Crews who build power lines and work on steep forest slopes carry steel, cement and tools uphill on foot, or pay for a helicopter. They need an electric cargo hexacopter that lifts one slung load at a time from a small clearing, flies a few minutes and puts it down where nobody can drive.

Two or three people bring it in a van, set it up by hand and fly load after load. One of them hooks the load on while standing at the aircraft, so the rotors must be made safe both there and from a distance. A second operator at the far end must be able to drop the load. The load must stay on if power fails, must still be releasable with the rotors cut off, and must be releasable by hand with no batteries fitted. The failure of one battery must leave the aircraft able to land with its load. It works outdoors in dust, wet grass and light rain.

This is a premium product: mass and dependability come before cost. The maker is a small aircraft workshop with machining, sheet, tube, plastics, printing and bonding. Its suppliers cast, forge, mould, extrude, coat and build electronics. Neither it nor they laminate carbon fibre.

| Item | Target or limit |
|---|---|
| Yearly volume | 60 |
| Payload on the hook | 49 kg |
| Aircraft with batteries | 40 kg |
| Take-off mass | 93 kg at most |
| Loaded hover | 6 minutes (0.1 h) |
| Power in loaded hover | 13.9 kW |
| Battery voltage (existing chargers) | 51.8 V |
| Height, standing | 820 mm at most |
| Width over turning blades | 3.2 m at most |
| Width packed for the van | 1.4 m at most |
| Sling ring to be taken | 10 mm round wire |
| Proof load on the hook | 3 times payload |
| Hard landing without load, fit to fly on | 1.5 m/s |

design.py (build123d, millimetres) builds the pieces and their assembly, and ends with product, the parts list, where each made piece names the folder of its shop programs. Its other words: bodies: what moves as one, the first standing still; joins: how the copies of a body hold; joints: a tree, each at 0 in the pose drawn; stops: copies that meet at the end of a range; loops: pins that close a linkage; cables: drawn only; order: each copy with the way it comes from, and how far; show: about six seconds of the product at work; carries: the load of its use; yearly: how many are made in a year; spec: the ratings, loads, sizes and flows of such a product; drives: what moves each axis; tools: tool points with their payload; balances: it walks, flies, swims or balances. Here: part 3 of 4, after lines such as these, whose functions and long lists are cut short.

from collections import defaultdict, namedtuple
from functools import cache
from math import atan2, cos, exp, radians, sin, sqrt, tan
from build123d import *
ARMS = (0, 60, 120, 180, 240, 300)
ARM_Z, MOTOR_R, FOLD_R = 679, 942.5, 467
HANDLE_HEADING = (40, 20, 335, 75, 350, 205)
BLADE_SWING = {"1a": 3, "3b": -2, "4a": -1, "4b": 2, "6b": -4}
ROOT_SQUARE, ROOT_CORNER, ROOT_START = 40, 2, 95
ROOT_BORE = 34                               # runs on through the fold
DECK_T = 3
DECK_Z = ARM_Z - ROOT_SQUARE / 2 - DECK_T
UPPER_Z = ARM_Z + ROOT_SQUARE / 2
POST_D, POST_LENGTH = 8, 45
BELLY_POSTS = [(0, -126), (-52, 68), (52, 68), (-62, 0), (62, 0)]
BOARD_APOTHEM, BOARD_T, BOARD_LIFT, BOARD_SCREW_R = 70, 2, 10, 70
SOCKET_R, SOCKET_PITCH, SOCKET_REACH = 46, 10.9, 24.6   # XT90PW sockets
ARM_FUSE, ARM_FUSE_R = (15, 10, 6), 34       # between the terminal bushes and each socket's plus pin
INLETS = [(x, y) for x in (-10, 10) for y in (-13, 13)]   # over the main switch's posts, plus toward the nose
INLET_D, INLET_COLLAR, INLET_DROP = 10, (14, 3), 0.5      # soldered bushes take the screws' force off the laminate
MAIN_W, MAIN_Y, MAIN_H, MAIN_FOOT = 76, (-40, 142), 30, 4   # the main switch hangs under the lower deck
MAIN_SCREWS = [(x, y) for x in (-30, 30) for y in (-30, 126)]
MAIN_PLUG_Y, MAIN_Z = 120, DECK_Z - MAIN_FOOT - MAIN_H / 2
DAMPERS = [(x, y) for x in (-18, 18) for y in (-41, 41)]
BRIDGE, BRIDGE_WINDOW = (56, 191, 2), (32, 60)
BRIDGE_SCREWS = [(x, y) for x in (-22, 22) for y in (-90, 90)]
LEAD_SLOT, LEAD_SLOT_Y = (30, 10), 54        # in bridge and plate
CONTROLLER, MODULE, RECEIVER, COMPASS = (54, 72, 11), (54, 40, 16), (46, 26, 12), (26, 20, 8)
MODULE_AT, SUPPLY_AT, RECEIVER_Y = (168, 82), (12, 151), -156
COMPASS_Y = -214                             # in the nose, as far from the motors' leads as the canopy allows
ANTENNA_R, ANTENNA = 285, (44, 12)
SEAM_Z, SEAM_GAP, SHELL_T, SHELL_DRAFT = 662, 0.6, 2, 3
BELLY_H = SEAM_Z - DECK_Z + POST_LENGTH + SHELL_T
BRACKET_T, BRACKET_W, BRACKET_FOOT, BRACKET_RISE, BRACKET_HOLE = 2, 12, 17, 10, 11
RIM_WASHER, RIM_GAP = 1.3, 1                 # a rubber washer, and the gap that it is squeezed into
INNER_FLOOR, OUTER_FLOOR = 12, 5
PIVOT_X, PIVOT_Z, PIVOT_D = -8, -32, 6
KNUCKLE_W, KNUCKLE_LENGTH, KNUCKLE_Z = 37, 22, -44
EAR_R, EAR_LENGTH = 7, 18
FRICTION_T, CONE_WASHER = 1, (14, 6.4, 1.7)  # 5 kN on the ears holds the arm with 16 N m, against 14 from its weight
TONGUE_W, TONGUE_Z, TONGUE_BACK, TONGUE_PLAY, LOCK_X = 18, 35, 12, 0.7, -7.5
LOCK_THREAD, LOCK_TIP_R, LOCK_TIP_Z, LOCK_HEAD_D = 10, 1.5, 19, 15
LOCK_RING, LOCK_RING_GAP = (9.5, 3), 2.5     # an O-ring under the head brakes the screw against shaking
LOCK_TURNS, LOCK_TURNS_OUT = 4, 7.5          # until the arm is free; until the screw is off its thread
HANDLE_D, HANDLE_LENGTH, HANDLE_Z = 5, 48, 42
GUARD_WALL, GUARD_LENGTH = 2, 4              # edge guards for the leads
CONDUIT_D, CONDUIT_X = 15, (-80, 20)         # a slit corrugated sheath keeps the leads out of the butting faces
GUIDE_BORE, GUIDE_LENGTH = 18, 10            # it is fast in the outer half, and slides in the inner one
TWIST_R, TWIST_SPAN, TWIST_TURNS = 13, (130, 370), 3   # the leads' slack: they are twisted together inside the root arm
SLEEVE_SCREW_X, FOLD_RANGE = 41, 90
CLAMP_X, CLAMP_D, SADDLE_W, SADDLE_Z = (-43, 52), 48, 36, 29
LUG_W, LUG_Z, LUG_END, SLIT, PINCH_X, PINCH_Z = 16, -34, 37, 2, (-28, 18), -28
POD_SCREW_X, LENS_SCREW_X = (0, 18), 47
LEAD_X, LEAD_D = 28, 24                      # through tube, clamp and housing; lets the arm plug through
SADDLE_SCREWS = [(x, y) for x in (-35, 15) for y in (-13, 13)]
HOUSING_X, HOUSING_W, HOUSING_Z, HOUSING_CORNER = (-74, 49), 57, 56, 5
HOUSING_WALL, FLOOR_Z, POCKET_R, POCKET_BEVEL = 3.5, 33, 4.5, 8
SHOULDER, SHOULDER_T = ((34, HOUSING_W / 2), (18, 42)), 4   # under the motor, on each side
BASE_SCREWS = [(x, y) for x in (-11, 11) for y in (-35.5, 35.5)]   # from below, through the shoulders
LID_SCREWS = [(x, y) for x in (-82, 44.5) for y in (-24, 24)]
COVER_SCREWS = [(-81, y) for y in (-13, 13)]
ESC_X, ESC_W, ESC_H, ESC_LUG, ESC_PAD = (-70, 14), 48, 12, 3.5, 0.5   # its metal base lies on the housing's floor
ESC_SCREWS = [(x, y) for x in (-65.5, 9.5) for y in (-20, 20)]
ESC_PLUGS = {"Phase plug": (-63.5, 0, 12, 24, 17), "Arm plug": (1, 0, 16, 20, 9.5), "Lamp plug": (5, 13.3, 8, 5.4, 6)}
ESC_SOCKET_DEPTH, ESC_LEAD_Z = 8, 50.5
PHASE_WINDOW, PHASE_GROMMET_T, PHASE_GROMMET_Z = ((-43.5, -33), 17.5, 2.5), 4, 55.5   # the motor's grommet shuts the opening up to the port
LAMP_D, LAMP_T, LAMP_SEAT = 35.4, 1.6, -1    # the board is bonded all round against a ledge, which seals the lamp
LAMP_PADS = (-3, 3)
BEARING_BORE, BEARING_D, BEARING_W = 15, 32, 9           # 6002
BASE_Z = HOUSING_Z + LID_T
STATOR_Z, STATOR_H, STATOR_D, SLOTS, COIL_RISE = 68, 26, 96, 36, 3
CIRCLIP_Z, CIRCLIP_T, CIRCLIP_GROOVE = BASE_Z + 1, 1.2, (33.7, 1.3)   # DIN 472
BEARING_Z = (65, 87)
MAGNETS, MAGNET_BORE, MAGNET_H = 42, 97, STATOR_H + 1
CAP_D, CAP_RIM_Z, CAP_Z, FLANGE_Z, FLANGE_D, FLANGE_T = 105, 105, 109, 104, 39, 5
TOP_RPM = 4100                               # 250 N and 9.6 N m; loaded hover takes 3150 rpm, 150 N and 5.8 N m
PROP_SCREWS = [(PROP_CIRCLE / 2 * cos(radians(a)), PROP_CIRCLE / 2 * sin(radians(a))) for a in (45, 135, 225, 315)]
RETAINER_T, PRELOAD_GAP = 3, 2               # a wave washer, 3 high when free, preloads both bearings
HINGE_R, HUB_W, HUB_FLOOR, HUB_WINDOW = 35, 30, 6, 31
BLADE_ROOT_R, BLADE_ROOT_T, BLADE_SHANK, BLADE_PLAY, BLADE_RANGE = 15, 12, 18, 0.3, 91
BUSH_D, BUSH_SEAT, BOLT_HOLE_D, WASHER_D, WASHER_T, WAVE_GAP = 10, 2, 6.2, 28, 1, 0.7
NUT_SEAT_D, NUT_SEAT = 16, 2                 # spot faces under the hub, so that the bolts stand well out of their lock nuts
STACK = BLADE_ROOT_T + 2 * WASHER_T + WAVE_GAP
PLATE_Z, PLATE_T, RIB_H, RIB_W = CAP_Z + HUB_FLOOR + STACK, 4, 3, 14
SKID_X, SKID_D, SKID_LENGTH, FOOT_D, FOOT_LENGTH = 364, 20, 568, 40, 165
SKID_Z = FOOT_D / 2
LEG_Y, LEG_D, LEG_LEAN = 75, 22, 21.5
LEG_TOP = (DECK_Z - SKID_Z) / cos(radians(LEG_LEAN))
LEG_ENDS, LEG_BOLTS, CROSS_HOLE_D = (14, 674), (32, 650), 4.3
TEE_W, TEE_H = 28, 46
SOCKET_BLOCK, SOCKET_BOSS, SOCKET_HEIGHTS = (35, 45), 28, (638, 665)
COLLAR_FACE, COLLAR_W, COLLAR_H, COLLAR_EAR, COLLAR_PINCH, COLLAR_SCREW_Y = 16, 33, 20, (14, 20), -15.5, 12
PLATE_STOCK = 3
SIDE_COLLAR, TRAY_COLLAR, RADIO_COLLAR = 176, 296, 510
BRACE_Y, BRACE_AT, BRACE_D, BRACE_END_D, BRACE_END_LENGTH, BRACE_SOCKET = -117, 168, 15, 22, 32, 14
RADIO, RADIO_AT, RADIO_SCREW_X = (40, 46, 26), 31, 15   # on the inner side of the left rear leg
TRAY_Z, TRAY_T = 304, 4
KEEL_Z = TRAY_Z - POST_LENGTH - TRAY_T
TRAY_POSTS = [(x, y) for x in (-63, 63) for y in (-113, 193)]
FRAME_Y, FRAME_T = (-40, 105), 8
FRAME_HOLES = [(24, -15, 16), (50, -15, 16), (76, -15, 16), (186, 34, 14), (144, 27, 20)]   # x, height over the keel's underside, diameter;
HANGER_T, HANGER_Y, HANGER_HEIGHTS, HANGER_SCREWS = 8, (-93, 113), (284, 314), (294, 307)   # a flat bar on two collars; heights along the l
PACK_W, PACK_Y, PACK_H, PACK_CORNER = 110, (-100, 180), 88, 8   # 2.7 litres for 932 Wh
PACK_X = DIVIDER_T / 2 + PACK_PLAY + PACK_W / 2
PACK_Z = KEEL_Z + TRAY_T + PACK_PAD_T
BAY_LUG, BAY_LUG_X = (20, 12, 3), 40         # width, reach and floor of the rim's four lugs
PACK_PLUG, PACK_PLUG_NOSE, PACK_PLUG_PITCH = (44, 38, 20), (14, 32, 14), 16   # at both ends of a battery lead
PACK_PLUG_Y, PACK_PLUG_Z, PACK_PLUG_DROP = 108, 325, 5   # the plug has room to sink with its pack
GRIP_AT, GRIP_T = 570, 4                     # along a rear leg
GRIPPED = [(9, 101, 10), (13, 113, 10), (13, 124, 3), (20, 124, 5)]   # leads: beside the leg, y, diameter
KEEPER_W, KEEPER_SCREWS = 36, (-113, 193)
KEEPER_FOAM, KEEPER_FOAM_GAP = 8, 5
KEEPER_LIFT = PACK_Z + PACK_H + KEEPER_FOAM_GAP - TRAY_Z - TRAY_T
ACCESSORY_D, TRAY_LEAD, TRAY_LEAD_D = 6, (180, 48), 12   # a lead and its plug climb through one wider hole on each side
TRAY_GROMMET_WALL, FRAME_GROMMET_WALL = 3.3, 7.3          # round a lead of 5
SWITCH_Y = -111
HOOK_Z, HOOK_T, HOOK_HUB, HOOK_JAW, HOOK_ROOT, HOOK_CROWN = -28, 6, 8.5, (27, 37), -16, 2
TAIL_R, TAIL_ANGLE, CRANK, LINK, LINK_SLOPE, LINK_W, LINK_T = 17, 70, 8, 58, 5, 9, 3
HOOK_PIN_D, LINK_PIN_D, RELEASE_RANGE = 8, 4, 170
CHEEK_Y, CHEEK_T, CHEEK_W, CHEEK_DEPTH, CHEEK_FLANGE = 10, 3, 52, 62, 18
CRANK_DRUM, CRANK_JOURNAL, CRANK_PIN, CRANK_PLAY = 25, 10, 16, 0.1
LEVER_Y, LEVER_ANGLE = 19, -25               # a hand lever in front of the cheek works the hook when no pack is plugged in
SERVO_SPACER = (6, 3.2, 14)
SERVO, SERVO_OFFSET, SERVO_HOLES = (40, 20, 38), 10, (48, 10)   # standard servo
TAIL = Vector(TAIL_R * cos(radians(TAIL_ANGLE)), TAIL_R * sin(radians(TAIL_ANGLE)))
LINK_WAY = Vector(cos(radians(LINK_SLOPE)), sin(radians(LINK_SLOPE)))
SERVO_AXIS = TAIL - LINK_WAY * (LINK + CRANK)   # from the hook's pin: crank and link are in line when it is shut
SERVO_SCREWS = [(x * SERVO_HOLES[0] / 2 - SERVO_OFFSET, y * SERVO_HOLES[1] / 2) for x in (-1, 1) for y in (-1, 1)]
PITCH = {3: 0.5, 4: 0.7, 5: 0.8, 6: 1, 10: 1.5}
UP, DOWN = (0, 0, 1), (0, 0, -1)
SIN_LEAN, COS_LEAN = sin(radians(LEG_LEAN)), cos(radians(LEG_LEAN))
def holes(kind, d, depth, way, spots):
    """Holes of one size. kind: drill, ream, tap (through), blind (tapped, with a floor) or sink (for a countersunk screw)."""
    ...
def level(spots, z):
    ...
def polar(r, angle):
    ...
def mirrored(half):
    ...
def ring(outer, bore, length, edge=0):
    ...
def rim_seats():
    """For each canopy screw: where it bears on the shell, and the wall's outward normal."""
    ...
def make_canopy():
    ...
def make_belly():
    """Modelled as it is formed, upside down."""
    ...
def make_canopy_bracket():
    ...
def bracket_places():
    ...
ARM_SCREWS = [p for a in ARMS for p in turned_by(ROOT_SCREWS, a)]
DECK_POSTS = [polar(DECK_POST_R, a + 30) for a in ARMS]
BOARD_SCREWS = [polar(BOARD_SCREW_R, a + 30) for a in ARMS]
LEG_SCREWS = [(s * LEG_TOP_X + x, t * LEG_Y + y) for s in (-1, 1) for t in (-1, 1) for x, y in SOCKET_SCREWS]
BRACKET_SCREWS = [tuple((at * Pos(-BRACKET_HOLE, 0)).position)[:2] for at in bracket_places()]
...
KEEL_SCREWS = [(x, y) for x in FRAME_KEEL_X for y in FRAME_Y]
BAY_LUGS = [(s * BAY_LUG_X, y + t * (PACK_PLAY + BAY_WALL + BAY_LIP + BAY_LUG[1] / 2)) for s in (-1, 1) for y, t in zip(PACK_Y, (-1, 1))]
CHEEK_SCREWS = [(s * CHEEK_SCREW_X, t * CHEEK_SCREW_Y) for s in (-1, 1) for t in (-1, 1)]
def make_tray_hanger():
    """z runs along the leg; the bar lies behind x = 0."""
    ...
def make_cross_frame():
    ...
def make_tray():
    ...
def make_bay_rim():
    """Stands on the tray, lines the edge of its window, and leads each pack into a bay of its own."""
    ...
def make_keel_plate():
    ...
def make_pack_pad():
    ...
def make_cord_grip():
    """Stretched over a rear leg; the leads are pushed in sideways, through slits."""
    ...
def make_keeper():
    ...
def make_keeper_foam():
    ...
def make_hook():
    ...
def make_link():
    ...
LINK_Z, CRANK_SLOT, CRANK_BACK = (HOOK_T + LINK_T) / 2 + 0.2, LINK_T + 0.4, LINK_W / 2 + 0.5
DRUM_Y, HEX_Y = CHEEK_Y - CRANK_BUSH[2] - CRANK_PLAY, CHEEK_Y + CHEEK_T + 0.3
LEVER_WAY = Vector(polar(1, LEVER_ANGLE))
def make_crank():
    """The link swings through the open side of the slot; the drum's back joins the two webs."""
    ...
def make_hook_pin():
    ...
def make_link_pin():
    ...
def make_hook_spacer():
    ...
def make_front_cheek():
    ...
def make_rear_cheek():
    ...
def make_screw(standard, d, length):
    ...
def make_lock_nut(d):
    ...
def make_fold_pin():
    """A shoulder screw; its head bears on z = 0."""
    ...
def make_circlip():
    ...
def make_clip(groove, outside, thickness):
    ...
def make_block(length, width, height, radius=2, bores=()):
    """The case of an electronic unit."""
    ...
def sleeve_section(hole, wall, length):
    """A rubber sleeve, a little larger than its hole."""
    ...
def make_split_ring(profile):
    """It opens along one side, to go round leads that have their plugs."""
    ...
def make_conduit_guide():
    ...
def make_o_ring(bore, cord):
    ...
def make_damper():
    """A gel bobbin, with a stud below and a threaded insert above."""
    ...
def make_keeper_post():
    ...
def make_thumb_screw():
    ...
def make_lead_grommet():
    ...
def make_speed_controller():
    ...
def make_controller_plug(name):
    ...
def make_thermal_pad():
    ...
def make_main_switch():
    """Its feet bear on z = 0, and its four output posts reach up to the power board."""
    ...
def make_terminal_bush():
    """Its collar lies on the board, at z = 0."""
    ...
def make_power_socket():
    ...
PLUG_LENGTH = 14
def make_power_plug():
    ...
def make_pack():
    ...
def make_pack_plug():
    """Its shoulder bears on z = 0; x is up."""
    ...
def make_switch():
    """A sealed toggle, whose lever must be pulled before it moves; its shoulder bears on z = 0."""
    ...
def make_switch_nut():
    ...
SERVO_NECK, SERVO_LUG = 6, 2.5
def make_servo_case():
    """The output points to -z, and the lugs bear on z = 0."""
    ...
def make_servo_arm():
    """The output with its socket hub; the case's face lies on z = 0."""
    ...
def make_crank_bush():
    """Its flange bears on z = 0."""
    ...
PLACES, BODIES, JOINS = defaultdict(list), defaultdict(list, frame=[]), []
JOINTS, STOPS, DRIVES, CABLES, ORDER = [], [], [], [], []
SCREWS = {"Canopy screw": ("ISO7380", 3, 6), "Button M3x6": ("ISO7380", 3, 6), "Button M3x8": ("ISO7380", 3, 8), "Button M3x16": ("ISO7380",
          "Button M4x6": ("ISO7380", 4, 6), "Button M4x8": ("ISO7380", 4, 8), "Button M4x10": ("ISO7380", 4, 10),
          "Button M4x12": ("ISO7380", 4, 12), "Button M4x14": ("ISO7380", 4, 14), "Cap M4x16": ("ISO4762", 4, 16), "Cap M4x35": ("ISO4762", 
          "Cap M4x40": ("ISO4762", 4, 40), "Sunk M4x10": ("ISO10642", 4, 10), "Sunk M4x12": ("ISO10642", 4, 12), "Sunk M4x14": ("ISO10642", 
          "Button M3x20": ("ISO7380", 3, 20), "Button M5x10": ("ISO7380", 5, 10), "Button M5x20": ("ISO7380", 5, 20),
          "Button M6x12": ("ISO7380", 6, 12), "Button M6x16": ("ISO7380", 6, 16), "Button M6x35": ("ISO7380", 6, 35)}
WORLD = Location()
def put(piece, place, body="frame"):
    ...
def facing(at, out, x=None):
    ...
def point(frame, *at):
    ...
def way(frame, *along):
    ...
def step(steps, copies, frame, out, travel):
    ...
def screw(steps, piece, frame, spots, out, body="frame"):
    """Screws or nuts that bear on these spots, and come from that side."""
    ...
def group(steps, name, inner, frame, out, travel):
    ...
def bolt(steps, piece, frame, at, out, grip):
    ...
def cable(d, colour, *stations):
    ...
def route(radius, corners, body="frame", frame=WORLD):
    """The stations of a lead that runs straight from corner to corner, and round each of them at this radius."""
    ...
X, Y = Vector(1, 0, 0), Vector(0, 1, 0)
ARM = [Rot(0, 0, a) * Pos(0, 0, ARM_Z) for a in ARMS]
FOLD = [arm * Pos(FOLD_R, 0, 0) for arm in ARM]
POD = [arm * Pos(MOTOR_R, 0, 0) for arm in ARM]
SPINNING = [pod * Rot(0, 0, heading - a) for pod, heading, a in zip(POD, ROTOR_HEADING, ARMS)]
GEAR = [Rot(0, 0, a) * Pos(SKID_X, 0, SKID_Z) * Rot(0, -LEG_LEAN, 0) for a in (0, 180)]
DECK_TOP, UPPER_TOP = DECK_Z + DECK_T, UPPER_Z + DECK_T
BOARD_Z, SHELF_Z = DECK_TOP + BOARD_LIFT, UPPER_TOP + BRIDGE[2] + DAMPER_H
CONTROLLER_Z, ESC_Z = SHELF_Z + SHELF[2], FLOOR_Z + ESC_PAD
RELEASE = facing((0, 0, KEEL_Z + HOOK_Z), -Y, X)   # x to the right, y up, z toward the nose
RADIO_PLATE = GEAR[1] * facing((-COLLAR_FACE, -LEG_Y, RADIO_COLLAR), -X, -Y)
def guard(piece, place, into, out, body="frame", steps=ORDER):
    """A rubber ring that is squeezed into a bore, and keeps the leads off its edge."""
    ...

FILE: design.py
def place_hub():
    ORDER.append({"put": [put("Lower deck", Pos(0, 0, DECK_Z))]})
    step(ORDER, [put("Root arm", arm * facing((0, 0, 0), X, UP)) for arm in ARM] + [put("Deck post", Pos(x, y, DECK_TOP)) for x, y in DECK_POSTS], WORLD, UP, 10)
    screw(ORDER, "Sunk M4x10", WORLD, level(ARM_SCREWS, DECK_Z), DOWN)
    screw(ORDER, "Button M4x10", WORLD, level(DECK_POSTS, DECK_Z), DOWN)
    for k, arm in enumerate(ARM):
        guard("Root edge guard", arm * facing((ROOT_START, 0, 0), X), f"Root arm-{k + 1}", DOWN)
    step(ORDER, [put("Canopy bracket", at) for at in bracket_places()], WORLD, UP, 10)
    screw(ORDER, "Button M3x6", WORLD, level(BRACKET_SCREWS, DECK_TOP + BRACKET_T), UP)
    step(ORDER, put("Main switch", Pos(0, 0, DECK_Z)), WORLD, DOWN, 20)
    screw(ORDER, "Button M4x10", WORLD, level(MAIN_SCREWS, DECK_TOP), UP)
    step(ORDER, [put("Post", Pos(x, y, DECK_Z - POST_LENGTH)) for x, y in BELLY_POSTS], WORLD, DOWN, 10)
    screw(ORDER, "Button M4x10", WORLD, level(BELLY_POSTS, DECK_TOP), UP)
    step(ORDER, put("Belly", Pos(0, 0, SEAM_Z) * Rot(0, 180, 0)), WORLD, DOWN, 60)
    screw(ORDER, "Button M4x10", WORLD, level(BELLY_POSTS, SEAM_Z - BELLY_H), DOWN)


def place_collar(steps, frame, leg, side, height, outward):
    """Its pinch screw's head looks away from the other leg."""
    at = frame * Pos(0, side * LEG_Y, height) * facing((0, 0, 0), Vector(UP) * -side * outward, X * outward)
    collar = put("Leg collar", at)
    JOINS.append([collar, leg, "clamp"])
    step(steps, collar, frame, UP, LEG_ENDS[1] - height + COLLAR_H)
    screw(steps, "Button M4x12", at, [(COLLAR_PINCH, -COLLAR_EAR[0] / 2, 0)], -Y)
    if height == TRAY_COLLAR:
        bolt(steps, "Cap M4x40", at, (0, 0, 0), -Y, COLLAR_W)


def place_gear(k):
    frame = GEAR[k]
    skid = put("Skid", frame)
    steps = [{"put": [skid]}]
    for side in (-1, 1):
        at = frame * Pos(0, side * LEG_Y, 0)
        step(steps, put("Tee", at), frame, Y * side, SKID_LENGTH / 2)
        bolt(steps, "Cap M4x35", at, (0, 0, 0), -X, TEE_W)
        foot = put("Foot", frame * facing(Y * side * (SKID_LENGTH / 2 - FOOT_LENGTH), Y * side))
        plug = put("Skid plug", frame * facing(Y * side * SKID_LENGTH / 2, Y * side))
        JOINS.extend([[foot, skid, "press"], [plug, skid, "glue"]])   # the foam is stretched on by hand
        step(steps, foot, frame, Y * side, FOOT_LENGTH + 5)
        step(steps, plug, frame, Y * side, 20)
        leg = put("Leg", at)
        step(steps, leg, frame, UP, TEE_H)
        bolt(steps, "Cap M4x35", at, (0, 0, LEG_BOLTS[0]), -X, TEE_W)
        for height, outward in [(SIDE_COLLAR, 1), (TRAY_COLLAR, -1)] + [(RADIO_COLLAR, -1)] * (k == 1 and side < 0):
            place_collar(steps, frame, leg, side, height, outward)
        if side == 1 - 2 * k:
            JOINS.append([grip := put("Cord grip", at * Pos(0, 0, GRIP_AT) * Rot(0, 0, 180 * k)), leg, "press"])   # stretched on by hand
            step(steps, grip, frame, UP, 60)
        step(steps, put("Leg socket", at * Pos(0, 0, LEG_TOP)), frame, UP, 50)
        bolt(steps, "Cap M4x35", at, (0, 0, LEG_BOLTS[1]), -X, SOCKET_BOSS)
    step(steps, put("Tray hanger", frame * Pos(-COLLAR_FACE - HANGER_T * k, 0, 0) * Rot(0, 0, 180 * k)), frame, -X, 10)
    screw(steps, "Button M4x14", frame, [(-COLLAR_FACE - HANGER_T, y, TRAY_COLLAR) for y in COLLAR_SCREWS], -X)
    group(ORDER, f"gear {k + 1}", steps, frame, DOWN, 80)


def place_brace():
    brace = put("Brace", facing((-BRACE_LENGTH / 2, BRACE_Y, BRACE_Z), X))
    steps = [{"put": [brace]}]
    for side in (1, -1):
        end = put("Brace end", facing((side * BRACE_X, BRACE_Y, BRACE_Z), UP, X * side))
        JOINS.append([end, brace, "glue"])
        step(steps, end, WORLD, X * side, 20)
    for k, frame in enumerate(GEAR):
        side = 1 - 2 * k
        step(ORDER, put("Side plate", frame * facing((COLLAR_FACE + PLATE_STOCK * k, 0, 0), X * side, Y * side)), frame, X, 10)
        screw(ORDER, "Button M4x8", frame, [(COLLAR_FACE + PLATE_STOCK, y, SIDE_COLLAR) for y in COLLAR_SCREWS], X)
    group(ORDER, "brace", steps, WORLD, -Y, 70)
    for k, frame in enumerate(GEAR):
        screw(ORDER, "Button M5x10", frame, [(COLLAR_FACE + PLATE_STOCK, BRACE_Y * (1 - 2 * k), BRACE_AT)], X)
    plate, radio = put("Radio plate", RADIO_PLATE), put("Radio link", RADIO_PLATE * Pos(0, RADIO_AT, PLATE_STOCK))
    steps = [{"put": [plate]}]
    step(steps, radio, RADIO_PLATE, UP, 10)
    screw(steps, "Button M3x8", RADIO_PLATE, level(RADIO_SCREWS, 0), DOWN)
    group(ORDER, "radio", steps, RADIO_PLATE, UP, 20)
    screw(ORDER, "Button M4x8", RADIO_PLATE, level(mirrored([(COLLAR_SCREW_Y, 0)]), PLATE_STOCK), UP)


def pinned(steps, piece, clip, frame, grip, body):
    """A headed pin along the frame's z, with its clip."""
    step(steps, put(piece, frame, body), frame, DOWN, grip + 5)
    name = put(clip, frame * Pos(0, 0, grip + 0.02), body)
    JOINS.append([name, f"{piece}-{len(PLACES[piece])}", "snap"])
    step(steps, name, frame, -X, 10)


def place_cheek(piece, side):
    """A cheek, with the crank's bush pressed in from inside."""
    cheek_copy = put(piece, facing((0, side * CHEEK_Y, KEEL_Z - 2 * CHEEK_T), Y * side, UP))
    JOINS.append([bush := put("Crank bush", facing(point(RELEASE, SERVO_AXIS.X, SERVO_AXIS.Y, -side * CHEEK_Y), Y * side)), cheek_copy, "press"])
    steps = [{"put": [cheek_copy]}]
    step(steps, bush, WORLD, -Y * side, 10)
    return steps


def place_release(steps):
    face, crank_pin = CHEEK_Y + CHEEK_T, SERVO_AXIS + LINK_WAY * CRANK
    rear = place_cheek("Rear cheek", 1)
    shaft = RELEASE * facing((SERVO_AXIS.X, SERVO_AXIS.Y, LINK_Z), UP, LINK_WAY)
    crank, dowel = put("Crank", shaft, "crank"), put("Crank pin", shaft * Pos(CRANK, 0, DRUM_Y - LINK_Z - CRANK_PIN - CRANK_PLAY), "crank")
    linkage = [{"put": [crank]}]
    step(linkage, put("Link", shaft * Pos(CRANK, 0, -LINK_T / 2), "link"), shaft, X, 15)
    step(linkage, dowel, shaft, UP, 35)
    step(linkage, put("Hook", RELEASE * Pos(0, 0, -HOOK_T / 2), "hook"), RELEASE, DOWN, 10)
    pinned(linkage, "Link pin", "Clip 3.2", RELEASE * facing((TAIL.X, TAIL.Y, HOOK_T / 2 + LINK_T + 0.3), DOWN, -Y), LINK_GRIP, "link")
    group(rear, "linkage", linkage, RELEASE, UP, 20)
    step(rear, [put("Hook spacer", RELEASE * facing((0, 0, s * (HOOK_T / 2 + 0.05)), Vector(UP) * s)) for s in (-1, 1)], RELEASE, -Y, 50)
    group(rear, "front cheek", place_cheek("Front cheek", -1), RELEASE, UP, 25)
    pinned(rear, "Hook pin", "Clip 6", RELEASE * facing((0, 0, face + 0.1), DOWN, Y), HOOK_GRIP, "frame")
    JOINS.extend(["Hook pin-1", f"{side} cheek-1", "press"] for side in ("Front", "Rear"))
    lever = shaft * facing(LEVER_WAY * -7 + Vector(0, 0, LEVER_Y - LINK_Z), LEVER_WAY)
    step(rear, handle := put("Lock handle", lever, "crank"), lever, UP, 15)
    JOINS.extend([[dowel, crank, "press"], [handle, crank, "press"]])
    # the servo finds its place on the hexagon before its screws are tightened
    servo = RELEASE * facing((SERVO_AXIS.X, SERVO_AXIS.Y, -face - SERVO_SPACER[2]), DOWN, X)
    case, arm = put("Servo case", servo), put("Servo arm", servo * Pos(0, 0, -SERVO_NECK) * Rot(0, 0, -LINK_SLOPE), "crank")
    step(rear, [put("Servo spacer", servo * Pos(x, y, -SERVO_SPACER[2])) for x, y in SERVO_SCREWS], servo, UP, 10)
    step(rear, [case, arm], servo, UP, 20)
    screw(rear, "Button M3x20", servo, level(SERVO_SCREWS, SERVO_LUG), UP)
    group(steps, "release", rear, WORLD, DOWN, 10)
    screw(steps, "Sunk M4x14", WORLD, level(CHEEK_SCREWS, KEEL_Z + TRAY_T), UP)
    screw(steps, "Lock nut M4", WORLD, level(CHEEK_SCREWS, KEEL_Z - CHEEK_T), DOWN)
    # the sling ring hangs under the hook's pin until the ramp takes it: 3.2 N m at the servo with the full load on dry steel
    JOINTS.append({"name": "release", "type": "hinge", "on": "frame", "moves": "crank", "at": point(RELEASE, *SERVO_AXIS), "axis": list(Y), "range": [0, RELEASE_RANGE]})
    JOINTS.append({"name": "crank pin", "type": "hinge", "on": "crank", "moves": "link", "at": point(RELEASE, *crank_pin), "axis": list(Y)})
    JOINTS.append({"name": "hook", "type": "hinge", "on": "frame", "moves": "hook", "at": point(RELEASE, 0, 0, 0), "axis": list(-Y)})
    DRIVES.append({"joint": "release", "by": [case, arm], "rated": 3.7, "peak": 7.5, "speed": 300})

def place_tray():
    steps = [{"put": [put("Keel plate", Pos(0, 0, KEEL_Z))]}]
    place_release(steps)
    seats = [facing((0, y + FRAME_T / 2, KEEL_Z), -Y, X) for y in FRAME_Y]
    frames = [put("Cross frame", at) for at in seats]
    step(steps, frames, WORLD, DOWN, 60)
    screw(steps, "Sunk M4x12", WORLD, level(KEEL_SCREWS, KEEL_Z + TRAY_T), UP)
    guard("Frame grommet", seats[0] * Pos(*FRAME_HOLES[-1][:2]), frames[0], UP, steps=steps)
    JOINS.append([pad := put("Pack pad", Pos(0, 0, KEEL_Z + TRAY_T)), "Keel plate-1", "glue"])
    step(steps, pad, WORLD, UP, 10)
    step(steps, put("Arming switch", facing((0, SWITCH_Y, KEEL_Z + TRAY_T), DOWN, X)), WORLD, UP, 25)
    step(steps, put("Switch nut", facing((0, SWITCH_Y, KEEL_Z), DOWN, X)), WORLD, DOWN, 20)
    step(steps, [put("Post", Pos(x, y, KEEL_Z + TRAY_T)) for x, y in TRAY_POSTS], WORLD, UP, 10)
    screw(steps, "Button M4x12", WORLD, level(TRAY_POSTS, KEEL_Z), DOWN)
    step(steps, put("Tray", Pos(0, 0, TRAY_Z)), WORLD, UP, 10)
    screw(steps, "Button M4x12", WORLD, level(TRAY_POSTS + TRAY_SCREWS, TRAY_Z + TRAY_T), UP)
    step(steps, put("Bay rim", Pos(0, 0, TRAY_Z + TRAY_T)), WORLD, UP, 10)
    screw(steps, "Button M3x8", WORLD, level(BAY_LUGS, TRAY_Z + TRAY_T + BAY_LUG[2]), UP)
    ORDER.extend([{"group": "tray", "steps": steps}, {"put": ["@tray"], "path": [[0, 0, -40], [0, 340, 0]]}])
    for k, frame in enumerate(GEAR):
        screw(ORDER, "Button M5x20", frame, [(-COLLAR_FACE, y * (1 - 2 * k), z) for y in FRAME_Y for z in HANGER_SCREWS], X)
    for x, y in mirrored([TRAY_LEAD]):
        guard("Tray grommet", Pos(x, y, TRAY_Z), "Tray-1", UP)


def stick(piece, place, onto):
    """On its own adhesive pad."""
    JOINS.append([name := put(piece, place), onto, "glue"])
    step(ORDER, name, WORLD, UP, 20)


def place_avionics():
    step(ORDER, put("Upper deck", Pos(0, 0, UPPER_Z)), WORLD, UP, 10)
    screw(ORDER, "Sunk M4x10", WORLD, level(ARM_SCREWS, UPPER_TOP), UP)
    screw(ORDER, "Button M4x10", WORLD, level(DECK_POSTS, UPPER_TOP), UP)
    step(ORDER, [put("Board spacer", Pos(x, y, DECK_TOP)) for x, y in BOARD_SCREWS], WORLD, UP, 50)
    board = put("Power board", Pos(0, 0, BOARD_Z))
    steps, seats = [{"put": [board]}], [Rot(0, 0, a) * Pos(SOCKET_R, 0, BOARD_Z + BOARD_T) for a in ARMS]
    sockets = [put("Power socket", at) for at in seats]
    bushes = [put("Terminal bush", Pos(x, y, BOARD_Z + BOARD_T)) for x, y in INLETS]
    fuses = [put("Arm fuse", at * Pos(ARM_FUSE_R - SOCKET_R, -SOCKET_PITCH / 2, 0)) for at in seats]
    JOINS.extend([name, board, "solder"] for name in sockets + bushes + fuses)
    step(steps, sockets + bushes + fuses, WORLD, UP, 10)
    group(ORDER, "power board", steps, WORLD, UP, 50)
    screw(ORDER, "Button M3x16", WORLD, level(BOARD_SCREWS, BOARD_Z + BOARD_T), UP)
    screw(ORDER, "Cone washer", WORLD, level(INLETS, BOARD_Z + BOARD_T + INLET_COLLAR[1]), UP)
    screw(ORDER, "Button M6x16", WORLD, level(INLETS, BOARD_Z + BOARD_T + INLET_COLLAR[1] + CONE_WASHER[2]), UP)
    for at, socket in zip(seats, sockets):
        JOINS.append([plug := put("Power plug", at), socket, "press"])   # held by its sprung contacts, and pulled by hand
        ORDER.append({"put": [plug], "path": [way(at, 10, 0, 0), [0, 0, 14], way(at, -30, 0, 0), [0, 0, 40]]})
    for piece, spots in (("Power module", mirrored([MODULE_AT])), ("Servo supply", [SUPPLY_AT]), ("Receiver", [(0, RECEIVER_Y)]), ("Compass", [(0, COMPASS_Y)])):
        for x, y in spots:
            stick(piece, Pos(x, y, DECK_TOP), "Lower deck-1")
    step(ORDER, put("Well bridge", Pos(0, 0, UPPER_TOP)), WORLD, UP, 10)
    screw(ORDER, "Button M3x6", WORLD, level(BRIDGE_SCREWS, UPPER_TOP + BRIDGE[2]), UP)
    screw(ORDER, "Damper", WORLD, level(DAMPERS, UPPER_TOP + BRIDGE[2]), UP)
    step(ORDER, shelf := put("Shelf", Pos(0, 0, SHELF_Z)), WORLD, UP, 10)
    screw(ORDER, "Button M3x6", WORLD, level(DAMPERS, CONTROLLER_Z), UP)
    stick("Flight controller", Pos(0, 0, CONTROLLER_Z), shelf)
    for k in (1, 2):
        stick("Satellite antenna", ARM[k] * Pos(ANTENNA_R, 0, ROOT_SQUARE / 2), f"Root arm-{k + 1}")


def place_fold(k):
    n, frame = k + 1, FOLD[k]
    arm, lock = f"arm {n}", f"lock {n}"
    inner, outer = put("Inner hinge", frame), put("Outer hinge", frame, arm)
    tube = put("Arm tube", frame * Pos(OUTER_FLOOR, 0, 0), arm)
    JOINS.extend([[inner, f"Root arm-{n}", "glue"], [outer, tube, "glue"]])
    step(ORDER, inner, frame, X, 45)
    JOINS.append([guide := put("Conduit guide", frame * facing((GUIDE_LENGTH - INNER_FLOOR, 0, 0), -X)), inner, "press"])
    step(ORDER, guide, frame, X, 15)
    pivot = frame * Pos(PIVOT_X, 0, PIVOT_Z)
    linings = [screw(ORDER, "Friction washer", pivot, [Y * side * KNUCKLE_W / 2], Y * side)[0] for side in (-1, 1)]
    JOINS.extend([lining, inner, "glue"] for lining in linings)
    step(ORDER, outer, frame, X, 30)
    for side in (-1, 1):
        screw(ORDER, "Cone washer", pivot, [Y * side * HALF_AF], Y * side, arm)
    step(ORDER, put("Fold pin", pivot * facing(Y * (HALF_AF + CONE_WASHER[2]), Y), arm), frame, Y, 65)
    screw(ORDER, "Lock nut M5", pivot, [-Y * (HALF_AF + CONE_WASHER[2])], -Y, arm)
    at = frame * Pos(LOCK_X, 0, 0) * Rot(0, 0, HANDLE_HEADING[k] - ARMS[k])
    lock_screw, handle = put("Lock screw", at, lock), put("Lock handle", at * facing((-7, 0, HANDLE_Z), X), lock)
    JOINS.append([handle, lock_screw, "press"])
    steps = [{"put": [lock_screw]}]
    step(steps, handle, at, X, 20)
    step(steps, put("Lock ring", at * Pos(0, 0, TONGUE_Z + LOCK_RING_GAP / 2), lock), at, DOWN, 20)
    guard("Fold edge guard", frame * facing((0.5, 0, 0), X), outer, UP, arm)
    step(ORDER, tube, frame, X, 50)
    for side, body in ((-1, "frame"), (1, arm)):
        for spot, inward in sleeve_screws(side * SLEEVE_SCREW_X, side > 0):
            screw(ORDER, "Button M4x6", frame, [spot], -inward, body)
    group(ORDER, lock, steps, frame, UP, 20)
    JOINTS.append({"name": f"fold {n}", "type": "hinge", "on": "frame", "moves": arm, "at": point(frame, PIVOT_X, 0, PIVOT_Z), "axis": way(frame, *Y),
                   "range": [0, FOLD_RANGE], "after": {lock: 360 * LOCK_TURNS}, "holds_by": [linings[0], outer]})
    JOINTS.append({"name": lock, "type": "screw", "on": arm, "moves": lock, "at": point(frame, LOCK_X, 0, TONGUE_Z), "axis": list(UP), "pitch": PITCH[LOCK_THREAD],
                   "range": [0, 360 * LOCK_TURNS_OUT], "comes_out": True, "holds_by": [lock_screw, inner]})
    STOPS.extend({"joint": f"fold {n}", "at": angle, "between": [outer, inner]} for angle in (0, FOLD_RANGE))


def place_pod(k):
    n, frame = k + 1, POD[k]
    arm, rotor = f"arm {n}", f"rotor {n}"
    clamp = put("Pod clamp", frame, arm)
    JOINS.append([clamp, f"Arm tube-{n}", "clamp"])
    step(ORDER, clamp, frame, X, 90)
    screw(ORDER, "Cap M4x16", frame, [(x, -LUG_W / 2, PINCH_Z) for x in PINCH_X], -Y, arm)
    lens = frame * facing((LENS_X, 0, 0), X, Y)
    glass, lamp = put("Lens", lens, arm), put("Lamp board", lens * Pos(0, 0, LAMP_SEAT - LAMP_T - 0.02), arm)
    JOINS.append([lamp, glass, "glue"])
    steps = [{"put": [glass]}]
    step(steps, lamp, frame, -X, 15)
    step(steps, put("Lens pad", lens * Pos(0, 0, -0.9), arm), frame, -X, 15)
    group(ORDER, f"lamp {n}", steps, frame, X, 20)
    for side in (-1, 1):
        screw(ORDER, "Button M4x6", frame, [(x, side * CLAMP_D / 2, 0) for x in POD_SCREW_X], Y * side, arm)
        screw(ORDER, "Button M3x6", frame, [(LENS_SCREW_X, side * CLAMP_D / 2, 0)], Y * side, arm)
    step(ORDER, put("Housing", frame, arm), frame, UP, 10)
    screw(ORDER, "Sunk M4x10", frame, level(SADDLE_SCREWS, FLOOR_Z), UP, arm)
    JOINS.append([bush := put("Lead grommet", frame * Pos(LEAD_X, 0, 0), arm), clamp, "press"])
    step(ORDER, bush, frame, UP, 45)
    step(ORDER, put("Thermal pad", frame * Pos(0, 0, FLOOR_Z), arm), frame, UP, 30)
    step(ORDER, controller := put("Speed controller", frame * Pos(0, 0, ESC_Z), arm), frame, UP, 30)
    screw(ORDER, "Button M3x8", frame, level(ESC_SCREWS, ESC_Z + ESC_LUG), UP, arm)

    def plug_in(piece):
        JOINS.append([plug := put(piece, frame * Pos(*ESC_PLUGS[piece][:2], ESC_Z + ESC_H), arm), controller, "press"])   # sprung contacts
        step(ORDER, plug, frame, UP, 25)

    plug_in("Arm plug")
    plug_in("Lamp plug")
    step(ORDER, put("Housing lid", frame * Pos(0, 0, HOUSING_Z), arm), frame, UP, 10)
    screw(ORDER, "Button M3x8", frame, level(LID_SCREWS, BASE_Z), UP, arm)
    place_motor(k)
    plug_in("Phase plug")   # it has come down through the lid's opening beside its motor, and is pushed home through the port
    step(ORDER, put("Port cover", frame * Pos(0, 0, BASE_Z), arm), frame, UP, 10)
    screw(ORDER, "Cap M3x12", frame, level(COVER_SCREWS, BASE_Z + COVER_SEAT), UP, arm)
    place_propeller(k)


def place_motor(k):
    n, frame, spinning = k + 1, POD[k], SPINNING[k]
    arm, rotor = f"arm {n}", f"rotor {n}"
    base = put("Motor base", frame, arm)
    steps = [{"put": [base]}]
    for z in BEARING_Z[::-1]:
        rings = [put("Bearing outer ring", frame * Pos(0, 0, z), arm), put("Bearing inner ring", frame * Pos(0, 0, z), rotor)]
        JOINS.extend([[rings[0], base, "glue"]] * (z == BEARING_Z[1]))
        step(steps, rings, frame, DOWN, 45)
        piece, height, body = ("Inner spacer", SPACER_LENGTH, rotor) if z == BEARING_Z[1] else ("Wave washer", PRELOAD_GAP, arm)
        step(steps, put(piece, frame * Pos(0, 0, z - height), body), frame, DOWN, 35)
    step(steps, put("Outer spacer", frame * Pos(0, 0, CIRCLIP_Z + CIRCLIP_T), arm), frame, DOWN, 15)
    step(steps, circlip := put("Circlip", frame * Pos(0, 0, CIRCLIP_Z), arm), frame, DOWN, 10)
    step(steps, stator := put("Stator", frame * Pos(0, 0, STATOR_Z), arm), frame, UP, 50)
    JOINS.append([grommet := put("Phase grommet", frame * Pos(0, 0, PHASE_GROMMET_Z), arm), base, "glue"])
    step(steps, grommet, frame, -X, 20)
    cap, shaft, yoke = (put(piece, spinning, rotor) for piece in ("Rotor cap", "Motor shaft", "Rotor ring"))
    magnets = put("Magnet ring", spinning * Pos(0, 0, STATOR_Z + (STATOR_H - MAGNET_H) / 2), rotor)
    JOINS.extend([[circlip, base, "snap"], [stator, base, "glue"], [shaft, cap, "press"], [cap, yoke, "glue"], [magnets, yoke, "glue"]])
    bell = [{"put": [yoke]}]
    step(bell, magnets, frame, UP, 35)
    step(bell, cap, frame, UP, 10)
    step(bell, shaft, frame, DOWN, 55)
    group(steps, f"bell {n}", bell, frame, UP, 45)   # the shaft is in the upper bearing before the magnets reach the stator
    step(steps, put("Retainer", frame * Pos(0, 0, BEARING_Z[0] - RETAINER_T), rotor), frame, DOWN, 15)
    # this screw, set in high-strength thread locker, takes the thrust only: the torque goes from the bell to the hub through four screws of their own
    JOINS.append([*screw(steps, "Button M6x12", frame, [(0, 0, BEARING_Z[0] - RETAINER_T)], DOWN, rotor), shaft, "glue"])
    group(ORDER, f"motor {n}", steps, frame, UP, 10)
    screw(ORDER, "Button M4x12", frame, level(BASE_SCREWS, HOUSING_Z - SHOULDER_T), DOWN, arm)
    JOINTS.append({"name": rotor, "type": "hinge", "on": arm, "moves": rotor, "at": point(frame, 0, 0, STATOR_Z), "axis": list(UP)})
    DRIVES.append({"joint": rotor, "by": [stator, magnets], "rated": 7.8, "peak": 11, "speed": TOP_RPM * 6})


def place_propeller(k):
    n, spinning = k + 1, SPINNING[k]
    rotor = f"rotor {n}"
    hub = put("Propeller hub", spinning * Pos(0, 0, CAP_Z), rotor)
    steps = [{"put": [hub]}]
    for end, turn in (("a", 0), ("b", 180)):
        name, swing = f"blade {n}{end}", BLADE_SWING.get(f"{n}{end}", 0)
        at = spinning * Rot(0, 0, turn) * Pos(HINGE_R, 0, CAP_Z + HUB_FLOOR)
        blade = put("Blade CW" if k % 2 else "Blade CCW", at * Pos(0, 0, WASHER_T + BLADE_ROOT_T / 2) * Rot(0, 0, swing), name)
        washers = [put("Blade washer", at * Pos(0, 0, z), rotor) for z in (0, WASHER_T + BLADE_ROOT_T)]
        wave = put("Blade wave washer", at * Pos(0, 0, STACK - WAVE_GAP), rotor)
        for copy in (put("Blade bush", at * Pos(0, 0, -BUSH_SEAT), rotor), washers[0], blade, washers[1], wave):
            step(steps, copy, spinning, UP, 25)
        JOINTS.append({"name": name, "type": "hinge", "on": rotor, "moves": name, "at": point(at, 0, 0, STACK / 2), "axis": list(UP),
                       "range": [-BLADE_RANGE - swing, BLADE_RANGE - swing], "holds_by": [washers[1], blade]})
        STOPS.extend({"joint": name, "at": s * BLADE_RANGE - swing, "between": [blade, hub]} for s in (-1, 1))
    step(steps, put("Propeller plate", spinning * Pos(0, 0, PLATE_Z), rotor), spinning, UP, 10)
    screw(steps, "Button M6x35", spinning, level(HINGES, PLATE_Z + PLATE_T + RIB_H), UP, rotor)
    screw(steps, "Lock nut M6", spinning, level(HINGES, CAP_Z + NUT_SEAT), DOWN, rotor)
    group(ORDER, f"propeller {n}", steps, spinning, UP, 15)
    screw(ORDER, "Cap M4x16", spinning, level(PROP_SCREWS, CAP_Z + HUB_FLOOR), UP, rotor)


def place_canopy_and_packs():
    seats = [facing(at + Vector(0, 0, SEAM_Z), out) for at, out in rim_seats()]
    for k, at in enumerate(seats):
        JOINS.append([washer := put("Rim washer", at * Pos(0, 0, -SHELL_T - RIM_GAP)), f"Canopy bracket-{k + 1}", "glue"])
        step(ORDER, washer, at, UP, 5)
    step(ORDER, put("Canopy", Pos(0, 0, SEAM_Z)), WORLD, UP, 90)
    for at in seats:
        screw(ORDER, "Canopy screw", at, [(0, 0, 0)], UP)
    packs = [put("Battery pack", Pos(s * PACK_X, sum(PACK_Y) / 2, PACK_Z)) for s in (1, -1)]
    step(ORDER, [put("Keeper post", Pos(0, y, TRAY_Z + TRAY_T)) for y in KEEPER_SCREWS], WORLD, UP, KEEPER_LIFT + 10)
    ORDER.append({"put": packs, "path": [[0, 0, 100], [0, 340, 0]]})
    keeper_z = TRAY_Z + TRAY_T + KEEPER_LIFT
    keeper, foam = put("Keeper", Pos(0, sum(KEEPER_SCREWS) / 2, keeper_z)), put("Keeper foam", Pos(0, 0, keeper_z - KEEPER_FOAM))
    JOINS.append([foam, keeper, "glue"])
    steps = [{"put": [keeper]}]
    step(steps, foam, WORLD, DOWN, 10)
    group(ORDER, "keeper", steps, WORLD, UP, 10)
    screw(ORDER, "Thumb screw", WORLD, [(0, y, keeper_z + TRAY_T) for y in KEEPER_SCREWS], UP)
    for side, pack in zip((1, -1), packs):
        upper = put("Pack plug", facing((side * MAIN_W / 2, MAIN_PLUG_Y, MAIN_Z), X * side, UP))
        lower = put("Pack plug", facing((side * (PACK_X + PACK_W / 2), PACK_PLUG_Y, PACK_PLUG_Z), X * side, UP))
        JOINS.extend([[upper, "Main switch-1", "press"], [lower, pack, "press"]])   # sprung contacts; the latches are not drawn
        ORDER.append({"put": [upper], "path": [[side * 72, 0, 0], [0, 0, -45]]})
        step(ORDER, lower, WORLD, X * side, 20)


place_hub()
place_gear(0)
place_gear(1)
screw(ORDER, "Button M4x10", WORLD, level(LEG_SCREWS, DECK_TOP), UP)
place_tray()
place_brace()
place_avionics()
for index in range(len(ARMS)):
    place_fold(index)
    place_pod(index)
place_canopy_and_packs()


def wire_arm(k):
    arm, body, pod = ARM[k], f"arm {k + 1}", POD[k]
    plug = (SOCKET_R + SOCKET_REACH + PLUG_LENGTH, BOARD_Z + BOARD_T + 5.5 - ARM_Z)
    start, end = TWIST_SPAN
    entry, lamp_y = ESC_PLUGS["Arm plug"][0] + ESC_PLUGS["Arm plug"][2] / 2, ESC_PLUGS["Lamp plug"][1]

    def twisted(angle, share):
        return Vector(start + share * (end - start), *polar(3 + (TWIST_R - 3) * min(1, 5 * share, 5 - 5 * share), angle + 360 * TWIST_TURNS * share))

    def through_fold(angle):
        """The twist opens into a coil, which pays out the 55 mm that the fold takes."""
        shares = [i / (4 * TWIST_TURNS) for i in range(1, 4 * TWIST_TURNS)]
        coil = [(twisted(angle, s), twisted(angle, s + 0.01) - twisted(angle, s - 0.01)) for s in shares]
        inner = [(twisted(angle, 0) - X * 12, X), *coil, (twisted(angle, 1) + X * 12, X), (Vector(FOLD_R - INNER_FLOOR, *polar(3, angle)), X)]
        return [("frame", arm, tuple(at), along) for at, along in inner] + [(body, arm, (FOLD_R + OUTER_FLOOR, *polar(3, angle)), X)]

    cable(CONDUIT_D, "black", *((on, FOLD[k], (x, 0, 0), X) for on, x in (("frame", CONDUIT_X[0]), ("frame", -INNER_FLOOR), (body, OUTER_FLOOR), (body, CONDUIT_X[1]))))
    for side, angle, colour in ((-1, 210, "red"), (1, 330, "black")):
        y, z = polar(3, angle)
        cable(5, colour, ("frame", arm, (plug[0], side * SOCKET_PITCH / 2, plug[1]), X), *through_fold(angle),
              *route(16, [(CLAMP_X[0], y, z), (LEAD_X, y, z), (LEAD_X, y, ESC_LEAD_Z), (entry, side * 4, ESC_LEAD_Z)], body, pod))
        cable(1.5, colour, *route(5, [(entry, lamp_y + side, 48.5), (LEAD_X + 5, lamp_y + side, 48.5), (LEAD_X + 5, side, 44), (LEAD_X + 5, side, 0),
                                      (LENS_X + LAMP_SEAT - LAMP_T, LAMP_PADS[side > 0], 0)], body, pod))
    out = Vector(polar(1, ARMS[k]))
    side, y = round(out.X / abs(out.X)), 28 * out.Y / sin(radians(60))
    cable(2.5, "white", ("frame", WORLD, (side * CONTROLLER[0] / 2, y, PORT_Z), X * side), ("frame", WORLD, (side * 34, y, PORT_Z), X * side),
          ("frame", WORLD, (side * 45, y * 1.15, PORT_Z - 11), Vector(0, y / 90, -1)), ("frame", arm, (88, 0, 7), X), *through_fold(90),
          *route(10, [(CLAMP_X[0], 0, 3), (LEAD_X - 4.5, 0, 3), (LEAD_X - 4.5, 0, ESC_LEAD_Z + 2), (entry, 0, ESC_LEAD_Z + 2)], body, pod))
    x, _, length, *_ = ESC_PLUGS["Phase plug"]
    for y, colour in ((-6, "blue"), (0, "yellow"), (6, "orange")):   # they lift off with their motor and plug
        cable(5.5, colour, *route(17.5, [(-34, y, STATOR_Z - COIL_RISE), (-37, y, ESC_LEAD_Z), (x + length / 2, y, ESC_LEAD_Z)], body, pod))


def wire_side(side):
    """A made-up battery lead with its data line, and one more lead, climb behind each rear leg."""
    def lead(d, colour, corners, radius=0):
        cable(d, colour, *route(radius or 3.2 * d, [(side * x, y, z) for x, y, z in corners]))

    def on_leg(offset, y, z):
        return SKID_X - (z - SKID_Z) * tan(radians(LEG_LEAN)) + side * offset, y, z

    over_grip = SKID_Z + (GRIP_AT + 25) * COS_LEAN
    for (offset, y, d), pin in zip(GRIPPED, (-PACK_PLUG_PITCH / 2, PACK_PLUG_PITCH / 2, PACK_PLUG_PITCH)):
        lead(d, "black", [(PACK_X + PACK_W / 2 + PACK_PLUG[0], PACK_PLUG_Y + pin, PACK_PLUG_Z), on_leg(offset, y, PACK_PLUG_Z), on_leg(offset, y, over_grip),
                          on_leg(offset, MAIN_PLUG_Y + pin, MAIN_Z), (MAIN_W / 2 + PACK_PLUG[0], MAIN_PLUG_Y + pin, MAIN_Z)], 32)
    offset, y, d = GRIPPED[3]
    if side > 0:   # from the arming switch to the main switch
        x, z = FRAME_HOLES[-1][0], KEEL_Z + FRAME_HOLES[-1][1]
        start = [(0, SWITCH_Y, KEEL_Z + TRAY_T + 12), (0, SWITCH_Y, 288), (30, -104.5, 288), (x, -104.5, 288), (x, -60, z), (x, 0, z), (*TRAY_LEAD, z)]
        end = [(90, 164, MAIN_Z), (20, 164, MAIN_Z), (20, MAIN_Y[1], MAIN_Z)]
    else:          # from the release servo to its supply
        x, z = -SERVO_AXIS.X + SERVO_OFFSET + SERVO[0] / 2, KEEL_Z + HOOK_Z + SERVO_AXIS.Y
        start = [(x, TRAY_LEAD[1], z), (*TRAY_LEAD, z)]
        window = (-DECK_WINDOWS[-1][0], SUPPLY_AT[1])
        end = [(*window, MAIN_Z - 3), (*window, DECK_TOP + 9), (MODULE[0] / 2 - SUPPLY_AT[0], SUPPLY_AT[1], DECK_TOP + 9)]
    lead(d, "black", [*start, (*TRAY_LEAD, 336), (TRAY_LEAD[0] + 4, y + 8, 336), on_leg(offset, y + 8, 350), on_leg(offset, y, 470), on_leg(offset, y, over_grip),
                      on_leg(offset, 144, MAIN_Z - 3), *end])
    # each power module has its own outlet on the main switch, and its own port on the flight controller
    z, inboard, ahead = DECK_TOP + 9, MODULE_AT[0] - MODULE[0] / 2, MODULE_AT[1] - MODULE[1] / 2
    lead(4, "red", [(MAIN_W / 2, 44, MAIN_Z), (152, 44, MAIN_Z), (152, 44, z), (152, ahead, z)])
    lead(3, "grey", [(inboard, 74, z), (120, 74, z), (78, 60, 690), (51, 21, 694), (48, 21, PORT_Z), (CONTROLLER[0] / 2, 21, PORT_Z)])
    to_controller = [(146, 35, 686), (88, 32, 688), (51, 12, 694), (48, 12, PORT_Z), (CONTROLLER[0] / 2, 12, PORT_Z)]
    from_module = [(160, 50, z), (160, ahead, z)]

    def from_radio(spot, rest):
        ends = [point(RADIO_PLATE, spot[0], RADIO_AT + RADIO[1] / 2 + rise, spot[1]) for rise in (0, 12)]
        lead(2.5, "black", [(side * p[0], p[1], p[2]) for p in ends] + rest)

    if side > 0:   # the packs' readings; the radio link's second 12 V feed, which crosses under the main switch
        lead(3, "grey", [(MAIN_W / 2, 35, MAIN_Z), (146, 35, MAIN_Z), *to_controller])
        under = MAIN_Z - MAIN_H / 2 - 4
        from_radio((-6, 20), [(-118, 50, under), (100, 50, under), (160, 50, under + 12), *from_module])
    else:          # the radio link's data, its first 12 V feed, and its stop contacts
        from_radio((-14, 9), [(140, 40, 606), (146, 35, 640), *to_controller])
        from_radio((-6, 9), [(150, 50, 606), (160, 50, 640), *from_module])
        from_radio((-14, 20), [(118, 35, 600), (108, 35, MAIN_Z), (MAIN_W / 2, 35, MAIN_Z)])
    # each pack's unswitched feed of the servo supply leaves the main switch's top, and runs under the power board
    lead(4, "red", [(7.5, 22.5, DECK_Z - MAIN_FOOT), (7.5, 22.5, DECK_TOP + 5), (7.5, SUPPLY_AT[1] - MODULE[1] / 2, DECK_TOP + 5)], 12)
    arm, z = ARM[1 if side > 0 else 2], ROOT_SQUARE / 2 + DECK_T + 2
    cable(2.5, "black", ("frame", arm, (ANTENNA_R - ANTENNA[0] / 2, 0, z - 0.5), -X), ("frame", arm, (160, 0, z), -X), ("frame", arm, (110, 0, z + 2), -X),
          ("frame", WORLD, (side * 34, 68, PORT_Z - 1), (-0.5 * side, -0.85, 0)), ("frame", WORLD, (side * 22, CONTROLLER[1] / 2, PORT_Z), -Y))


def wire_hub():
    for x, y, top in ((-10, SUPPLY_AT[1], MODULE[2]), (-10, RECEIVER_Y, RECEIVER[2]), (10, COMPASS_Y, COMPASS[2])):
        end = 1 if y > 0 else -1
        cable(3, "grey", *route(9.5, [(x, y, DECK_TOP + top), (x, y, 693), (x, end * LEAD_SLOT_Y, 693), (x, end * LEAD_SLOT_Y, PORT_Z), (x, end * CONTROLLER[1] / 2, PORT_Z)]))


PORT_Z = CONTROLLER_Z + CONTROLLER[2] / 2
for index in range(len(ARMS)):
    wire_arm(index)
wire_side(1)
wire_side(-1)
wire_hub()

RADIO_TAPS = holes("blind", 3, 7, UP, [(x, 0, 0) for x, _ in RADIO_SCREWS])


def copies(piece, shape):
    return [place * shape for place in PLACES[piece]]


def screws(piece):
    return copies(piece, make_screw(*SCREWS[piece]))


if __name__ == "__main__":
    assembly = Compound(children=[
        *copies("Lower deck", make_lower_deck()),  # Lower deck
        *copies("Upper deck", make_upper_deck()),  # Upper deck
        *copies("Root arm", make_root_arm()),  # Root arm
        *copies("Post", make_post()),  # Post
        *copies("Deck post", make_deck_post()),  # Deck post
        *copies("Canopy bracket", make_canopy_bracket()),  # Canopy bracket
        *copies("Canopy", make_canopy()),  # Canopy
        *copies("Belly", make_belly()),  # Belly
        *copies("Shelf", make_shelf()),  # Shelf
        *copies("Well bridge", make_well_bridge()),  # Well bridge
        *copies("Power board", make_power_board()),  # Power board
        *copies("Inner hinge", make_inner_hinge()),  # Inner hinge
        *copies("Outer hinge", make_outer_hinge()),  # Outer hinge
        *copies("Fold pin", make_fold_pin()),  # Fold pin
        *copies("Lock screw", make_lock_screw()),  # Lock screw
        *copies("Lock handle", make_lock_handle()),  # Lock handle
        *copies("Arm tube", make_arm_tube()),  # Arm tube
        *copies("Pod clamp", make_pod_clamp()),  # Pod clamp
        *copies("Housing", make_housing()),  # Housing
        *copies("Housing lid", make_housing_lid()),  # Housing lid
        *copies("Port cover", make_port_cover()),  # Port cover
        *copies("Lens", make_lens()),  # Lens
        *copies("Lens pad", make_lens_pad()),  # Lens pad
        *copies("Lamp board", make_lamp_board()),  # Lamp board
        *copies("Motor base", make_motor_base()),  # Motor base
        *copies("Motor shaft", make_motor_shaft()),  # Motor shaft
        *copies("Outer spacer", make_outer_spacer()),  # Outer spacer
        *copies("Inner spacer", make_inner_spacer()),  # Inner spacer
        *copies("Retainer", make_retainer()),  # Retainer
        *copies("Rotor ring", make_rotor_ring()),  # Rotor ring
        *copies("Rotor cap", make_rotor_cap()),  # Rotor cap
        *copies("Propeller hub", make_propeller_hub()),  # Propeller hub
        *copies("Propeller plate", make_propeller_plate()),  # Propeller plate
        *copies("Blade bush", make_blade_bush()),  # Blade bush
        *copies("Blade washer", make_blade_washer()),  # Blade washer
        *copies("Blade CCW", make_blade_ccw()),  # Blade CCW
        *copies("Blade CW", make_blade_cw()),  # Blade CW
        *copies("Leg", make_leg()),  # Leg
        *copies("Skid", make_skid()),  # Skid
        *copies("Foot", make_foot()),  # Foot
        *copies("Skid plug", make_skid_plug()),  # Skid plug
        *copies("Tee", make_tee()),  # Tee
        *copies("Leg socket", make_leg_socket()),  # Leg socket
        *copies("Leg collar", make_leg_collar()),  # Leg collar
        *copies("Side plate", make_side_plate()),  # Side plate
        *copies("Radio plate", make_radio_plate()),  # Radio plate
        *copies("Brace", make_brace()),  # Brace
        *copies("Brace end", make_brace_end()),  # Brace end
        *copies("Tray hanger", make_tray_hanger()),  # Tray hanger
        *copies("Cross frame", make_cross_frame()),  # Cross frame
        *copies("Tray", make_tray()),  # Tray
        *copies("Bay rim", make_bay_rim()),  # Bay rim

        *copies("Keel plate", make_keel_plate()),  # Keel plate
        *copies("Keeper", make_keeper()),  # Keeper
        *copies("Keeper foam", make_keeper_foam()),  # Keeper foam
        *copies("Pack pad", make_pack_pad()),  # Pack pad
        *copies("Cord grip", make_cord_grip()),  # Cord grip
        *copies("Hook", make_hook()),  # Hook
        *copies("Link", make_link()),  # Link
        *copies("Crank", make_crank()),  # Crank
        *copies("Crank bush", make_crank_bush()),  # Crank bush
        *copies("Crank pin", turned(ring(LINK_PIN_D + 0.01, 0, CRANK_PIN, 0.4))),  # Crank pin
        *copies("Servo spacer", turned(ring(*SERVO_SPACER))),  # Servo spacer
        *copies("Hook pin", make_hook_pin()),  # Hook pin
        *copies("Link pin", make_link_pin()),  # Link pin
        *copies("Hook spacer", make_hook_spacer()),  # Hook spacer
        *copies("Front cheek", make_front_cheek()),  # Front cheek
        *copies("Rear cheek", make_rear_cheek()),  # Rear cheek
        *copies("Lock nut M4", make_lock_nut(4)),  # Lock nut M4
        *copies("Lock nut M5", make_lock_nut(5)),  # Lock nut M5
        *copies("Lock nut M6", make_lock_nut(6)),  # Lock nut M6
        *copies("Cone washer", turned(ring(*CONE_WASHER))),  # Cone washer
        *copies("Friction washer", turned(ring(2 * EAR_R, PIVOT_D + 0.2, FRICTION_T))),  # Friction washer
        *copies("Blade wave washer", turned(ring(20, 10.5, 0.5))),  # Blade wave washer
        *copies("Circlip", make_circlip()),  # Circlip
        *copies("Clip 3.2", make_clip(3.2, 7, 0.6)),  # Clip 3.2
        *copies("Clip 6", make_clip(6, 12, 0.7)),  # Clip 6
        *copies("Bearing outer ring", turned(ring(BEARING_D, 20.8, BEARING_W, 0.3))),  # Bearing outer ring
        *copies("Bearing inner ring", turned(ring(20.4, BEARING_BORE, BEARING_W))),  # Bearing inner ring
        *copies("Stator", make_stator()),  # Stator
        *copies("Magnet ring", make_magnet_ring()),  # Magnet ring
        *copies("Speed controller", make_speed_controller()),  # Speed controller
        *copies("Thermal pad", make_thermal_pad()),  # Thermal pad
        *copies("Phase plug", make_controller_plug("Phase plug")),  # Phase plug
        *copies("Arm plug", make_controller_plug("Arm plug")),  # Arm plug
        *copies("Lamp plug", make_controller_plug("Lamp plug")),  # Lamp plug
        *copies("Main switch", make_main_switch()),  # Main switch
        *copies("Terminal bush", make_terminal_bush()),  # Terminal bush
        *copies("Arm fuse", make_block(*ARM_FUSE, 1)),  # Arm fuse
        *copies("Servo supply", make_block(*MODULE, 3)),  # Servo supply
        *copies("Compass", make_block(*COMPASS)),  # Compass
        *copies("Flight controller", make_block(*CONTROLLER, 4)),  # Flight controller
        *copies("Power module", make_block(*MODULE, 3)),  # Power module
        *copies("Receiver", make_block(*RECEIVER)),  # Receiver
        *copies("Radio link", make_block(*RADIO, 3, RADIO_TAPS)),  # Radio link
        *copies("Satellite antenna", turned(ring(ANTENNA[0], 0, ANTENNA[1], 1))),  # Satellite antenna
        *copies("Damper", make_damper()),  # Damper
        *copies("Wave washer", turned(ring(BEARING_D - 0.6, BEARING_D - 5.5, PRELOAD_GAP))),  # Wave washer
        *copies("Lock ring", make_o_ring(*LOCK_RING)),  # Lock ring
        *copies("Root edge guard", turned(sleeve_section(ROOT_BORE, GUARD_WALL, GUARD_LENGTH))),  # Root edge guard
        *copies("Fold edge guard", make_split_ring(sleeve_section(ROOT_BORE, (ROOT_BORE - CONDUIT_D) / 2, GUARD_LENGTH))),  # Fold edge guard
        *copies("Conduit guide", make_conduit_guide()),  # Conduit guide
        *copies("Phase grommet", make_phase_grommet()),  # Phase grommet
        *copies("Tray grommet", make_split_ring(sleeve_section(TRAY_LEAD_D, TRAY_GROMMET_WALL, TRAY_T))),  # Tray grommet
        *copies("Frame grommet", make_split_ring(sleeve_section(FRAME_HOLES[-1][2], FRAME_GROMMET_WALL, FRAME_T))),  # Frame grommet
        *copies("Lead grommet", make_lead_grommet()),  # Lead grommet
        *copies("Rim washer", turned(ring(9, 3.4, RIM_WASHER))),  # Rim washer
        *copies("Board spacer", turned(ring(6, 3.3, BOARD_LIFT))),  # Board spacer
        *copies("Keeper post", make_keeper_post()),  # Keeper post
        *copies("Thumb screw", make_thumb_screw()),  # Thumb screw
        *copies("Power socket", make_power_socket()),  # Power socket
        *copies("Power plug", make_power_plug()),  # Power plug
        *copies("Battery pack", make_pack()),  # Battery pack
        *copies("Pack plug", make_pack_plug()),  # Pack plug
        *copies("Arming switch", make_switch()),  # Arming switch
        *copies("Switch nut", make_switch_nut()),  # Switch nut
        *copies("Servo case", make_servo_case()),  # Servo case
        *copies("Servo arm", make_servo_arm()),  # Servo arm
        *screws("Canopy screw"),  # Canopy screw
        *screws("Button M3x6"),  # Button M3x6
        *screws("Button M3x8"),  # Button M3x8
        *screws("Button M3x16"),  # Button M3x16
        *screws("Button M3x20"),  # Button M3x20
        *screws("Cap M3x12"),  # Cap M3x12
        *screws("Button M4x6"),  # Button M4x6
        *screws("Button M4x8"),  # Button M4x8
        *screws("Button M4x10"),  # Button M4x10
        *screws("Button M4x12"),  # Button M4x12
        *screws("Button M4x14"),  # Button M4x14
        *screws("Cap M4x16"),  # Cap M4x16
        *screws("Cap M4x35"),  # Cap M4x35
        *screws("Cap M4x40"),  # Cap M4x40
        *screws("Sunk M4x10"),  # Sunk M4x10
        *screws("Sunk M4x12"),  # Sunk M4x12
        *screws("Sunk M4x14"),  # Sunk M4x14
        *screws("Button M5x10"),  # Button M5x10
        *screws("Button M5x20"),  # Button M5x20
        *screws("Button M6x12"),  # Button M6x12
        *screws("Button M6x16"),  # Button M6x16
        *screws("Button M6x35"),  # Button M6x35
    ])

AL, HARD_AL, SHEET_AL = "aluminium 6061-T6", "aluminium 7075-T6", "aluminium 5052-H32"
STAINLESS, HARD_STAINLESS = "stainless steel 303", "stainless steel 420"
BLACK, TUBE_BLACK, PLATE_GREY, BRIGHT = "#141416 anodised", "#262628 anodised", "#3c3c3e anodised", "aluminium"
WHITE, BLADE_GREY, STEEL, DARK_STEEL = "#f4f4f4 plastic", "#58585a plastic", "stainless steel", "blackened steel"
MOTOR = "frameless outrunner motor 96 x 26, 36 slots, 42 poles, 100 rpm/V, 52 V 2.9 kW continuous"
BLADE = "folding propeller blade 36 inch, carbon-filled nylon, solid root 30 x 12, for 4500 rpm, from a balanced pair"
RELEASE_SERVO = "servo 7.4 V 7.5 N m, standard size, 180 degrees, with an 8 mm hexagon socket hub"


def thread(male, d, start, end, pitch=None):
    return {"male": male, "d": d, "pitch": pitch or PITCH[d], "from": list(start), "to": list(end)}


def made(name, material, finish):
    return {"folder": name.lower().replace(" ", "_"), "material": material, "finish": finish}
